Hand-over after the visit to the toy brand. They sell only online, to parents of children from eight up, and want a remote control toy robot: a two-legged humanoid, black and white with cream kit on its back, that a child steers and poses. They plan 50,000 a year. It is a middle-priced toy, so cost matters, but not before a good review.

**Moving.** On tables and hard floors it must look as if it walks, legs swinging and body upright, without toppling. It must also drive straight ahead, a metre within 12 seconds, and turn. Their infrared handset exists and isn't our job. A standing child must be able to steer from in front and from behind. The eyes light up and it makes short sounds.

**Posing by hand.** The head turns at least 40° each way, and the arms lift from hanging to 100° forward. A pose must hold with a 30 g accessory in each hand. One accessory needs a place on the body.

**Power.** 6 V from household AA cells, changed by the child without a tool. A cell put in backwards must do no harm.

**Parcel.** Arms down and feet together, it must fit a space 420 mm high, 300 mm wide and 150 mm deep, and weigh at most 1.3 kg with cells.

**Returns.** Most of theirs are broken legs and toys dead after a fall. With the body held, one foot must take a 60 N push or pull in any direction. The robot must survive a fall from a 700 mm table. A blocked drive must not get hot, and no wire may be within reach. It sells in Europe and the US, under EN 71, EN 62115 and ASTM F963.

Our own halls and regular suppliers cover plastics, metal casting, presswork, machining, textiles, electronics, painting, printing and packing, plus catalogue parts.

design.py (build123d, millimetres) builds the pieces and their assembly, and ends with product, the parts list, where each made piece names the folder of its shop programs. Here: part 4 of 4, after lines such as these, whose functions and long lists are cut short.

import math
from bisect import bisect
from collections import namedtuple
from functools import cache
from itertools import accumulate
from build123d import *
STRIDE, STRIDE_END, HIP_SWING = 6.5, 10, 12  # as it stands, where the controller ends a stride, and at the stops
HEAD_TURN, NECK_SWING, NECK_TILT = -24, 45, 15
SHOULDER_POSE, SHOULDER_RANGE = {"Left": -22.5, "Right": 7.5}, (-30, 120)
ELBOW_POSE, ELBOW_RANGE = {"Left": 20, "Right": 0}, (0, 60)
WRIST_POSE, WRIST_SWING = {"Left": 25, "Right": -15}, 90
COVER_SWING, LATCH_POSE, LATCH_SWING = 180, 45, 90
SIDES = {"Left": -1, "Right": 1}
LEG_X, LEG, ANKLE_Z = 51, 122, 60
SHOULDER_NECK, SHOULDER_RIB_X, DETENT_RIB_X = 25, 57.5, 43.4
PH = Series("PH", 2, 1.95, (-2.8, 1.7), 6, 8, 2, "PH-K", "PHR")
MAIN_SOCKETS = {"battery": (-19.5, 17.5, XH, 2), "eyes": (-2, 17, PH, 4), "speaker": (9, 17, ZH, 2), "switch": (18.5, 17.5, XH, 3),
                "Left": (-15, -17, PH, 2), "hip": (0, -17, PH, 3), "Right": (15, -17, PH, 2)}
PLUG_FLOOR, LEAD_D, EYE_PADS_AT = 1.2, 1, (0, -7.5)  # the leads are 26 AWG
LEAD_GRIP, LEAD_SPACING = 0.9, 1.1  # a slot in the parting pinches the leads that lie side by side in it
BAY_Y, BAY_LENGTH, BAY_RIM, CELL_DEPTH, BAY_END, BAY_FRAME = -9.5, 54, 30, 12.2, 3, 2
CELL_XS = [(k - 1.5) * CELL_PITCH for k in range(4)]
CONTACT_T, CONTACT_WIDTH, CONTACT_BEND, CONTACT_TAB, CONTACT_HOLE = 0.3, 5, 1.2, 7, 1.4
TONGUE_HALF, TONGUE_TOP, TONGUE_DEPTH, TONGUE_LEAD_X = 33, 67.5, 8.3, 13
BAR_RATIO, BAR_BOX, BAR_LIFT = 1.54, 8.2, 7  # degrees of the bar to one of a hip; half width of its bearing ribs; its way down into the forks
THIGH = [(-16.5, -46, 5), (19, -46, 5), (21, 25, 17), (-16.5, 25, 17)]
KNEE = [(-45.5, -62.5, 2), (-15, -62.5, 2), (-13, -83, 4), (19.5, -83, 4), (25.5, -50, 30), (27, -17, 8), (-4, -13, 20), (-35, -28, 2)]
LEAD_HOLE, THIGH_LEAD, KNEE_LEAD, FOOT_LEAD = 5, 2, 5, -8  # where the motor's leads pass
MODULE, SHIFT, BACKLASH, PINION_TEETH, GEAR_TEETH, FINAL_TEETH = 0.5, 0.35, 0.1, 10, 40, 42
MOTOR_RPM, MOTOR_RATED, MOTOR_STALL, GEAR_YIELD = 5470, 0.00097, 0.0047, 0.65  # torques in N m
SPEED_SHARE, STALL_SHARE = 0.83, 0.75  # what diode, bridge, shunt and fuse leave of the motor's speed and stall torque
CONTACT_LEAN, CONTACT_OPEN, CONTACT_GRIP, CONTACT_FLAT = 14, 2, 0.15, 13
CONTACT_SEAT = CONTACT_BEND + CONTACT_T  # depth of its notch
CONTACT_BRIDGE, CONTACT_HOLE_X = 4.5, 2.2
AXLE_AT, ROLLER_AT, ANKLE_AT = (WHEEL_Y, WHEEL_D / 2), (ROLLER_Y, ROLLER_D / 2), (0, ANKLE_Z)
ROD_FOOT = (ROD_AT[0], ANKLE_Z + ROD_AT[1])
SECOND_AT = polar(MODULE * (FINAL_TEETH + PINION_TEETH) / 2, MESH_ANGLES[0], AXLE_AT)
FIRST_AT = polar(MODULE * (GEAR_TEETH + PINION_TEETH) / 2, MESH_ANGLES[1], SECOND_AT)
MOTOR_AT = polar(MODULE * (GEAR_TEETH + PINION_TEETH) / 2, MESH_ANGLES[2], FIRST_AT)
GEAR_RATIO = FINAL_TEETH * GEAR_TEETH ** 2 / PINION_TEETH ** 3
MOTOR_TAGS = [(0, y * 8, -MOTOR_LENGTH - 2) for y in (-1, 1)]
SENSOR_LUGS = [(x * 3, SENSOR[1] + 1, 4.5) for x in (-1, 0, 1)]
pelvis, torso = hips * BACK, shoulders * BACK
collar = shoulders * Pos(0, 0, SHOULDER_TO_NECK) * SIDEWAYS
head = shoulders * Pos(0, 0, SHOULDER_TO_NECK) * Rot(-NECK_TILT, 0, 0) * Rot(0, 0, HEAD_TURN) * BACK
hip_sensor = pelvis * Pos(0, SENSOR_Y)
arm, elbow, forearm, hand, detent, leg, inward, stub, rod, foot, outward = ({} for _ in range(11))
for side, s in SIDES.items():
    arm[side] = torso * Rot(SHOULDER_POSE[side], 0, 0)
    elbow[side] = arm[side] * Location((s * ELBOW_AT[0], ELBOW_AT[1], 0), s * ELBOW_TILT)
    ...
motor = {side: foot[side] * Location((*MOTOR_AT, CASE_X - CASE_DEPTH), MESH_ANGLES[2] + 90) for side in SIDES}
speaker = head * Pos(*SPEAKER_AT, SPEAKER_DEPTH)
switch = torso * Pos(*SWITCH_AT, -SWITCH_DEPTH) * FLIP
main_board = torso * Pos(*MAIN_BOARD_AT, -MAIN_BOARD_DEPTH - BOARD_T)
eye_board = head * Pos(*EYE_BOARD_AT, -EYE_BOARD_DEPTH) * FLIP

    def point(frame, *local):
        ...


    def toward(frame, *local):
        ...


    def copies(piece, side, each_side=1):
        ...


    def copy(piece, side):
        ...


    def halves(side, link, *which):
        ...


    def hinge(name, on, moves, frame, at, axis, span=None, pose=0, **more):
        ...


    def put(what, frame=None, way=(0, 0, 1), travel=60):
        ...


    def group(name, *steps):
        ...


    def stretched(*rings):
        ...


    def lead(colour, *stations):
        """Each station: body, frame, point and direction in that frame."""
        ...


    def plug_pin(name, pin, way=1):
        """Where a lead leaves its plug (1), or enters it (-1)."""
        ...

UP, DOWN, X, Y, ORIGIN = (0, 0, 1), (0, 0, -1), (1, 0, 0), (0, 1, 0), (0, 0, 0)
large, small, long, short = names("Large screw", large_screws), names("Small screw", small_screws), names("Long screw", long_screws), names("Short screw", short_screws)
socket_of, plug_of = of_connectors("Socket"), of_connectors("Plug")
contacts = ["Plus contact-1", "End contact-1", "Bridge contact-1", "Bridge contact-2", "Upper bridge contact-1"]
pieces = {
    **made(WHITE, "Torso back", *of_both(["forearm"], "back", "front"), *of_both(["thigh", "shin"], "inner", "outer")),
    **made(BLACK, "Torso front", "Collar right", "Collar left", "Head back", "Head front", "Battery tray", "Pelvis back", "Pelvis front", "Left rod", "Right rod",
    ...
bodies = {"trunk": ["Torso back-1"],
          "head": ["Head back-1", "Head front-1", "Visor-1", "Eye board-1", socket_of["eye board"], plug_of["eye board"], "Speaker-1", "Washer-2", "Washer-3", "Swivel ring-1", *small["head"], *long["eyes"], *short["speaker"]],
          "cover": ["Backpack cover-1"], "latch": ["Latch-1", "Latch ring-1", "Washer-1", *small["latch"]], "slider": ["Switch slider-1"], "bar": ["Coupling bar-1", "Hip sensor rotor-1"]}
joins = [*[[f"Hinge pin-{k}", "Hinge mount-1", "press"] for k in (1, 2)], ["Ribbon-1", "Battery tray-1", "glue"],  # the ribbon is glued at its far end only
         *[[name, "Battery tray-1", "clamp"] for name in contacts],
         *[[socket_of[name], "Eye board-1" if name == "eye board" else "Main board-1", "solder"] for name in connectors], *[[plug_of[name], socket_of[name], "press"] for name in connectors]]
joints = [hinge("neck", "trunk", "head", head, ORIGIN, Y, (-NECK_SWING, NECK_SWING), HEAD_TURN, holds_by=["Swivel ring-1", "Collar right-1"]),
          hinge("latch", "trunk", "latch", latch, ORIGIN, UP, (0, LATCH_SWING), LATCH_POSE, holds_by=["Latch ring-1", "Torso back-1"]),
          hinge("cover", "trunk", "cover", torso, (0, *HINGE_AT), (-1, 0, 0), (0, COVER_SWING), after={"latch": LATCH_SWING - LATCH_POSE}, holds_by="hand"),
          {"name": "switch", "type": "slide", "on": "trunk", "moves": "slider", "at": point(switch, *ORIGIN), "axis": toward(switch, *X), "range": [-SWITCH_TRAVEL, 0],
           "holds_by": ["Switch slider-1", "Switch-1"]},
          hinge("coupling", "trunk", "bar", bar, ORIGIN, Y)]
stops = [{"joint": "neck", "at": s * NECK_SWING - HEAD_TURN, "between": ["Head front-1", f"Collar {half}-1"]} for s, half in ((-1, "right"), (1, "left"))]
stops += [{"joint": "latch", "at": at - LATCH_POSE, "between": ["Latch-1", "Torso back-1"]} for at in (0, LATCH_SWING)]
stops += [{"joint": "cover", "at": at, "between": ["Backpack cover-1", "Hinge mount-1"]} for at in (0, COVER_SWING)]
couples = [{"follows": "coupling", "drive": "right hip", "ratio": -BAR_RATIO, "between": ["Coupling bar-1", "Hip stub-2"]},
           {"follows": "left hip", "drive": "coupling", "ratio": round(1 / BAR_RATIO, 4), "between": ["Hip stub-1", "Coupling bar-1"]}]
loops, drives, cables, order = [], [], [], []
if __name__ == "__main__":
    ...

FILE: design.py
    for side, s in SIDES.items():
        low, wrist_ring = side.lower(), f"Swivel ring-{2 + (s > 0)}"
        first, second = copies("Step gear", side, 2)
        shoulder_back, shoulder_front = halves(side, "shoulder")
        forearm_back, forearm_front = halves(side, "forearm")
        hand_back, hand_front = halves(side, "hand")
        (thigh_in, thigh_out), (knee_in, knee_out), (shin_in, shin_out) = (halves(side, link, "inner", "outer") for link in ("thigh", "knee", "shin"))
        wheels, tyres, elbow_rings = copies("Wheel", side, 2), copies("Tyre", side, 2), copies("Elbow ring", side, 2)
        one = {name: copy(name, side) for name in ("Detent wheel", "Detent leaf", "Hip stub", "Ankle pin", "Rod pin", "Foot right half", "Foot left half", "Gearbox case",
                                                   "Gearbox lid", "Motor", "Motor rotor", "Pinion", "Final gear", "Axle", "Roller", "Roller pin")}
        bodies |= {f"{low} upper arm": [shoulder_back, shoulder_front, one["Detent wheel"], *small[f"{side} shoulder"]],
                   f"{low} forearm": [forearm_back, forearm_front, *elbow_rings, *small[f"{side} forearm"]],
                   f"{low} hand": [hand_back, hand_front, wrist_ring, *small[f"{side} hand"]],
                   f"{low} leg": [thigh_in, thigh_out, knee_in, knee_out, shin_in, shin_out, one["Hip stub"], *small[f"{side} thigh"], *large[f"{side} hip"], *large[f"{side} knee"], *large[f"{side} shin"]],
                   f"{low} rod": [f"{side} rod-1"],
                   f"{low} foot": [*[one[name] for name in ("Foot right half", "Foot left half", "Ankle pin", "Rod pin", "Roller pin", "Gearbox case", "Gearbox lid", "Motor")],
                                   *copies("Gear pin", side, 2), *copies("Motor screw", side, 2), *large[f"{side} foot"], *large[f"{side} ears"], *small[f"{side} gearbox"]],
                   f"{low} axle": [one["Axle"], one["Final gear"], *wheels, *tyres], f"{low} second gear": [second], f"{low} first gear": [first],
                   f"{low} rotor": [one["Motor rotor"], one["Pinion"]], f"{low} roller": [one["Roller"]]}
        joins += [[one["Pinion"], one["Motor rotor"], "press"],
                  *[[name, one["Axle"], "press"] for name in (one["Final gear"], *wheels)], *[[a, b, "press"] for a, b in zip(tyres, wheels)]]  # the tyres are stretched on
        joints += [hinge(f"{low} shoulder", "trunk", f"{low} upper arm", torso, (s * SHOULDER_RIB_X, 0, 0), X, SHOULDER_RANGE, SHOULDER_POSE[side], holds_by=[one["Detent leaf"], one["Detent wheel"]]),
                   hinge(f"{low} elbow", f"{low} upper arm", f"{low} forearm", elbow[side], ORIGIN, X, ELBOW_RANGE, ELBOW_POSE[side], holds_by=[elbow_rings[0], shoulder_back]),
                   hinge(f"{low} wrist", f"{low} forearm", f"{low} hand", hand[side], ORIGIN, Y, (-WRIST_SWING, WRIST_SWING), WRIST_POSE[side], holds_by=[wrist_ring, forearm_back]),
                   # a hip has no motor of its own: one foot drives ahead while the other is held, and the controller closes the loop on the hip sensor
                   hinge(f"{low} hip", "trunk", f"{low} leg", leg[side], ORIGIN, UP, (-HIP_SWING, HIP_SWING), s * STRIDE, holds_by="load"),
                   hinge(f"{low} rod", "trunk", f"{low} rod", rod[side], ORIGIN, X),
                   hinge(f"{low} ankle", f"{low} leg", f"{low} foot", foot[side], ANKLE_AT, UP),
                   *[hinge(f"{low} {name}", f"{low} foot", f"{low} {name}", foot[side], at, DOWN) for name, at in
                     (("axle", AXLE_AT), ("second gear", SECOND_AT), ("first gear", FIRST_AT), ("rotor", MOTOR_AT), ("roller", ROLLER_AT))]]
        stops += [{"joint": f"{low} shoulder", "at": at - SHOULDER_POSE[side], "between": [one["Detent wheel"], "Torso front-1"]} for at in SHOULDER_RANGE]
        stops += [{"joint": f"{low} elbow", "at": at - ELBOW_POSE[side], "between": [forearm_front, shoulder_front]} for at in ELBOW_RANGE]
        stops += [{"joint": f"{low} wrist", "at": way * WRIST_SWING - WRIST_POSE[side], "between": [hand_back, forearm_front]} for way in (-1, 1)]
        stops += [{"joint": f"{low} hip", "at": way * HIP_SWING - s * STRIDE, "between": [one["Hip stub"], f"Pelvis {half}-1"]} for way, half in ((-1, "front"), (1, "back"))]
        loops.append({"between": [f"{low} rod", f"{low} foot"], "at": point(foot[side], *ROD_FOOT), "axis": list(X)})
        couples += [{"follows": f"{low} {follower}", "drive": f"{low} {driver}", "ratio": -teeth / PINION_TEETH, "between": pair} for follower, driver, teeth, pair in
                    (("second gear", "axle", FINAL_TEETH, [second, one["Final gear"]]), ("first gear", "second gear", GEAR_TEETH, [first, second]), ("rotor", "first gear", GEAR_TEETH, [one["Pinion"], first]))]
        drives.append({"joint": f"{low} axle", "by": [one["Motor"], one["Motor rotor"]], "rated": round(MOTOR_RATED * GEAR_RATIO * GEAR_YIELD, 3),
                       "peak": round(MOTOR_STALL * STALL_SHARE * GEAR_RATIO * GEAR_YIELD, 2), "speed": round(6 * MOTOR_RPM * SPEED_SHARE / GEAR_RATIO)})

        # two leads from the board through waist, hip stub, thigh, knee and ankle to the motor's tags; they are gripped in the waist and in the foot
        for pin, (colour, tag) in enumerate(zip(("red", "black"), MOTOR_TAGS)):
            apart, seat, shoe, can, limb = (pin - 0.5) * LEAD_SPACING, ("trunk", pelvis), (f"{low} foot", foot[side]), (f"{low} foot", motor[side]), (f"{low} leg", leg[side])
            cables.append(lead(colour, plug_pin(side, pin), (*seat, (s * TONGUE_LEAD_X + apart, TONGUE_TOP + 1, 0), (0, -1, 0)), (*seat, (s * TONGUE_LEAD_X + apart, TONGUE_TOP - 4, 0), (0, -1, 0)),
                               (*seat, (s * 12 + apart, 50, -4), (0, -1, -0.7)), (*seat, (s * 11 + apart, 37, -12.5), (0, -1, 0)), (*seat, (s * 3.6 + apart, 16, -9), (-0.1 * s, -1, 0.3)),
                               (*seat, (s * 2, 3, -3.5 + apart), (0, -1, 0.3)), (*limb, (1.5 - apart, -2.8, s * (9 - LEG_X)), (0, -0.1, s)), (*limb, (-apart, -4.5, -s), (0, 0, s)),
                               (*limb, (1 - apart, -11, s * 5.5), (0, -1, 0)), (*limb, (3.5 - apart, -34, 0), (0, -1, 0)), (*limb, (THIGH_LEAD - apart, THIGH[0][1], 0), (0, -1, 0)),
                               (*limb, (KNEE_LEAD - apart, -76, 0), (0, -1, 0)), (*limb, (KNEE_LEAD - apart, KNEE[2][1], 0), (0, -1, 0)), (*limb, (-3 - apart, -92, -7), (-1, -0.7, 0)),
                               (*shoe, (FOOT_LEAD - apart, 79, 0), (0, -1, 0)), (*shoe, (FOOT_LEAD - apart, 72, 0), (0, -1, 0)), (*shoe, (-10 - apart, 50, -9), (0, -1, -0.6)),
                               (*can, (15, 5 + tag[1] / 3, -20), (-0.3, tag[1] / 40, -1)), (*can, (9, 1 + 0.8 * tag[1], -29), (-1, tag[1] / 25, -0.5)), (*can, (tag[0] + 1, tag[1], tag[2] - 1.2), (-1, 0, 0))))

        lift_out = [[length * v for v in toward(elbow[side] * Rot(share * ELBOW_POSE[side], 0, 0), *UP)] for length, share in ((2, 0.5), (60, 1.2))]
        inner, shoe = leg[side] * inward[side], foot[side]
        order += group(f"{low} axle", put(one["Axle"]), put(one["Final gear"], shoe))
        for k, (wheel_copy, tyre_copy) in enumerate(zip(wheels, tyres)):
            order += group(f"{low} wheel {k + 1}", put(wheel_copy), put(tyre_copy, shoe, (DOWN, UP)[k], 20))
        order += group(f"{low} gearbox", put(one["Gearbox case"]), put([one["Motor"], one["Motor rotor"]], shoe, DOWN),
                       *[put(what, shoe) for what in (copies("Motor screw", side, 2), one["Pinion"], copies("Gear pin", side, 2), first, second, f"@{low} axle", one["Gearbox lid"], small[f"{side} gearbox"], f"@{low} wheel 1")],
                       put(f"@{low} wheel 2", shoe, DOWN))
        order += group(f"{low} foot", put(one["Foot right half"]),
                       *[put(what, shoe, DOWN, 100) for what in (f"@{low} gearbox", large[f"{side} ears"], [one["Roller pin"], one["Rod pin"], one["Ankle pin"]],
                                                                 [one["Roller"], f"{side} rod-1"], one["Foot left half"], large[f"{side} foot"])])
        # the motor's leads come with their plug: they are laid into the open halves, and the plug is passed through the thigh's hole and the stub
        order += group(f"{low} leg", put(shin_out), *[put(what, inner, UP, 100) for what in (knee_out, thigh_out, f"@{low} foot", thigh_in, small[f"{side} thigh"], knee_in, large[f"{side} knee"], shin_in,
                                                                                             large[f"{side} shin"], one["Hip stub"])], put(large[f"{side} hip"], inner, DOWN))
        order += group(f"{low} hand", put(hand_front), put(hand_back, hand[side]), put(small[f"{side} hand"], hand[side]), stretched(wrist_ring))
        order += group(f"{low} forearm", put(forearm_front), *[put(what, forearm[side]) for what in (f"@{low} hand", forearm_back, small[f"{side} forearm"])], stretched(*elbow_rings))
        order += group(f"{low} arm", put(shoulder_front), {"put": [f"@{low} forearm"], "path": lift_out},
                       *[put(what, arm[side]) for what in (shoulder_back, small[f"{side} shoulder"])], put(one["Detent wheel"], detent[side], UP, 30))

    order += group("bar", put("Coupling bar-1"), put(["Hip sensor-1", "Hip sensor rotor-1"], pelvis, Y, 20))
    order += group("hips", put("Pelvis back-1"), *[put(f"@{side.lower()} leg", pelvis, DOWN, 120) for side in SIDES], {"put": ["@bar"], "path": [[0, 0, BAR_LIFT], [0, 60, 0]]},
                   put("Pelvis front-1", pelvis, DOWN), put(large["pelvis"], pelvis), put("Cross shaft-1", pelvis, X, 140), put("Cross screw-1", pelvis, (-1, 0, 0), 20))
    order += group("main board", put("Main board-1"), put([socket_of[name] for name in MAIN_SOCKETS], main_board, UP, 20))
    order += group("eye board", put("Eye board-1"), put(socket_of["eye board"], eye_board, DOWN, 20))
    order += group("skull", put("Head back-1"), *[put(what, head, DOWN) for what in ("Speaker-1", ["Washer-2", "Washer-3"], short["speaker"])])
    order += group("head", put("Head front-1"), *[put(what, head) for what in ("Visor-1", "@eye board", long["eyes"], plug_of["eye board"], "@skull", small["head"])], stretched("Swivel ring-1"),
                   put("Collar right-1", collar), put("Collar left-1", collar, DOWN), put(small["collar"], collar, DOWN))
    order += group("tray", put("Battery tray-1"), put("Ribbon-1", torso, UP, 30), put(contacts, torso, UP, 30))
    order += group("pod", put("Pod back-1"), put("Pod front-1", torso, DOWN), put(small["pod"], torso, DOWN))
    # the user puts the cells in last, under the open cover; here they go in before it is pinned
    order += group("back", put("Torso back-1"), put("@tray", torso, DOWN), *[put(what, torso) for what in ("Hinge mount-1", long["bay"], [f"Cell-{k}" for k in range(1, 5)], "Backpack cover-1")],
                   *[put(copy("Hinge pin", side), torso, (s, 0, 0), 40) for side, s in SIDES.items()], *[put(what, torso) for what in ("Latch-1", "Holster-1", small["holster"], "@pod")],
                   *[put(what, torso, DOWN) for what in ("Latch ring-1", "Washer-1", [*small["latch"], *short["holster"], "Pod screw-1", "Pod screw-2"])])
    order += [put("Torso front-1"), *[put(what, torso, UP, 120) for what in (["Switch-1", "Switch slider-1"], short["switch"], "@main board", ["Detent leaf-1", "Detent leaf-2"], [*large["board"], *short["leaves"]],
                                                                            "@hips", "@left arm", "@right arm", "@head", [plug_of[name] for name in MAIN_SOCKETS], "@back", large["torso"])]]

    trunk, rim = ("trunk", torso), BAY_Y + BAY_LENGTH / 2 + BAY_END + CONTACT_T - CONTACT_GRIP + LEAD_D / 2
    for pin, (colour, x) in enumerate(zip(("red", "black"), CELL_XS[::3])):
        # the battery leads lie in a loop, so that they are plugged in, and out for service, with the back laid beside the chest
        gap, turn_back = 2 * pin, [(*trunk, (-18, 5, 5.5), Y), (*trunk, (-10, 10, 5.5), X), (*trunk, (14, 10, 5), X)]
        cables.append(lead(colour, plug_pin("battery", pin), (*trunk, (gap - 20, -3, -3), (0, -1, 0)), (*trunk, (-8, gap - 22, -3), X), (*trunk, (20, gap - 22, -3), X), (*trunk, (31 - gap, -11, 0), Y),
                           (*trunk, (18, -gap, 3 + gap), (-1, 0, 0)), (*trunk, (-10, -gap, 3 + gap), (-1, 0, 0)), *turn_back * pin, (*trunk, (x, rim - 6, 4), Y), (*trunk, (x, rim + 0.1, 11), UP),
                           (*trunk, (x, rim, BAY_RIM - CONTACT_SEAT - CONTACT_TAB + CONTACT_HOLE_X), UP)))
        cables.append(lead("yellow", plug_pin("switch", pin), (*trunk, (26, -1 - gap, -5.5), (1, -0.7, 0)), (*trunk, (36, -9 - gap, -21), DOWN),
                           (*trunk, (22, -9 - gap, -28), (-1, 0, 0)), ("trunk", switch, (3 * pin - 3, 0, -7.5), UP)))
        cables.append(lead("white", plug_pin("speaker", pin), (*trunk, (2 + gap, 11, 0), (-0.5, 1, 0.8)), (*trunk, (gap - 1, 20, 3), Y),
                           ("head", head, (gap - 1, -2, 2), Y), ("head", head, (8 * pin - 4, 14, 6), (0, 1, 0.5)), ("head", speaker, (8 * pin - 4, -9.5, -0.3), UP)))
    for pin, colour in enumerate(("black", "red", "green", "blue")):
        across_plug = (pin - 1.5) * PH.pitch
        cables.append(lead(colour, plug_pin("eyes", pin), (*trunk, (0.7 * across_plug - 1, 10, -3), (0, 1, 0.6)), (*trunk, (0.7 * across_plug, 17, 0), Y),
                           ("head", head, (0.7 * across_plug, -2, -2), Y), ("head", head, (across_plug, 20.5, 6), Y), plug_pin("eye board", pin, -1)))
    for pin, (colour, (x, y, z)) in enumerate(zip(("brown", "orange", "violet"), SENSOR_LUGS)):
        cables.append(lead(colour, plug_pin("hip", pin), *[("trunk", pelvis, ((pin - 1) * LEAD_SPACING, TONGUE_TOP + up, 0), (0, -1, 0)) for up in (1, -2.5)],
                           ("trunk", hip_sensor, (x, y, z - 0.65), (x / 12, -1, 0.3))))

    def strides(*ends):
        """Hip and pelvis after each stride, while one foot stands."""
        sines = [math.sin(math.radians(at)) for at in (STRIDE, *ends)]
        return [{"right hip": at - STRIDE, "roll": round(way, 1)} for at, way in zip(ends, accumulate(LEG * abs(b - a) for a, b in zip(sines, sines[1:])))]

    left_step, right_step, feet_together = strides(-STRIDE_END, STRIDE_END, 0)
    product = {
        "name": "Remote-controlled toy robot", "yearly": 50000, "pieces": pieces, "bodies": bodies, "joins": joins, "joints": joints, "stops": stops, "loops": loops, "couples": couples,
        "bends": [[copy("Detent leaf", side), copy("Detent wheel", side)] for side in SIDES],
        "drives": drives,
        "rolls": {"along": list(Y), "wheels": [[f"{side.lower()} {joint}", tyre] for side in SIDES for joint, tyre in (("axle", copies("Tyre", side, 2)[0]), ("roller", copy("Roller", side)))]},
        "tools": [{"on": f"{side} hand back-1", "at": point(hand[side], 0, -30, 0), "payload_kg": 0.03} for side in SIDES],
        # Supply: four AA cells, 6 V, through a 1.5 A resettable fuse, the slide switch and a pair of Schottky diodes, so that nothing charges them; the switch is the stop and cuts everything.
        # 6 V rail, 1.5 A, clamped by a TVS diode against the motors when the robot is pushed: a DRV8847 twin bridge (0.7 A each, with brake and interlock) feeds each foot motor
        # (0.52 A at stall) by its red and black leads, through a 0.2 A resettable fuse and over a shunt that the controller reads; the speaker (white leads) is on a transistor.
        # 3.3 V rail, 100 mA, from the regulator: the controller; by four leads through the neck the two infrared receivers and the eye lamps; by three through the waist the hip sensor.
        # The controller ends each stride at 10 degrees, holds the standing foot against the hip sensor, and stops a motor whose current stays high for half a second.
        "cables": cables,
        "order": order,
        "show": [{"light": True, "move": {"neck": -HEAD_TURN}, "seconds": 0.5},
                 {"move": {**left_step, "left shoulder": 10, "right shoulder": 25}, "seconds": 1},
                 {"move": {**right_step, "left shoulder": 55, "right shoulder": -25}, "seconds": 1},
                 {"move": {**feet_together, "left shoulder": 110, "right shoulder": 80, "left elbow": 30, "right elbow": 55, "neck": 60}, "seconds": 1.3},
                 {"move": {"left wrist": -90, "right wrist": 100, "neck": -15, "latch": LATCH_SWING - LATCH_POSE}, "seconds": 1},
                 {"move": {"cover": 120, "left shoulder": 30, "right shoulder": 20}, "seconds": 1.2}],
        "spec": {"grams": 1120, "size": [None, None, 380], "volts": 6},
    }
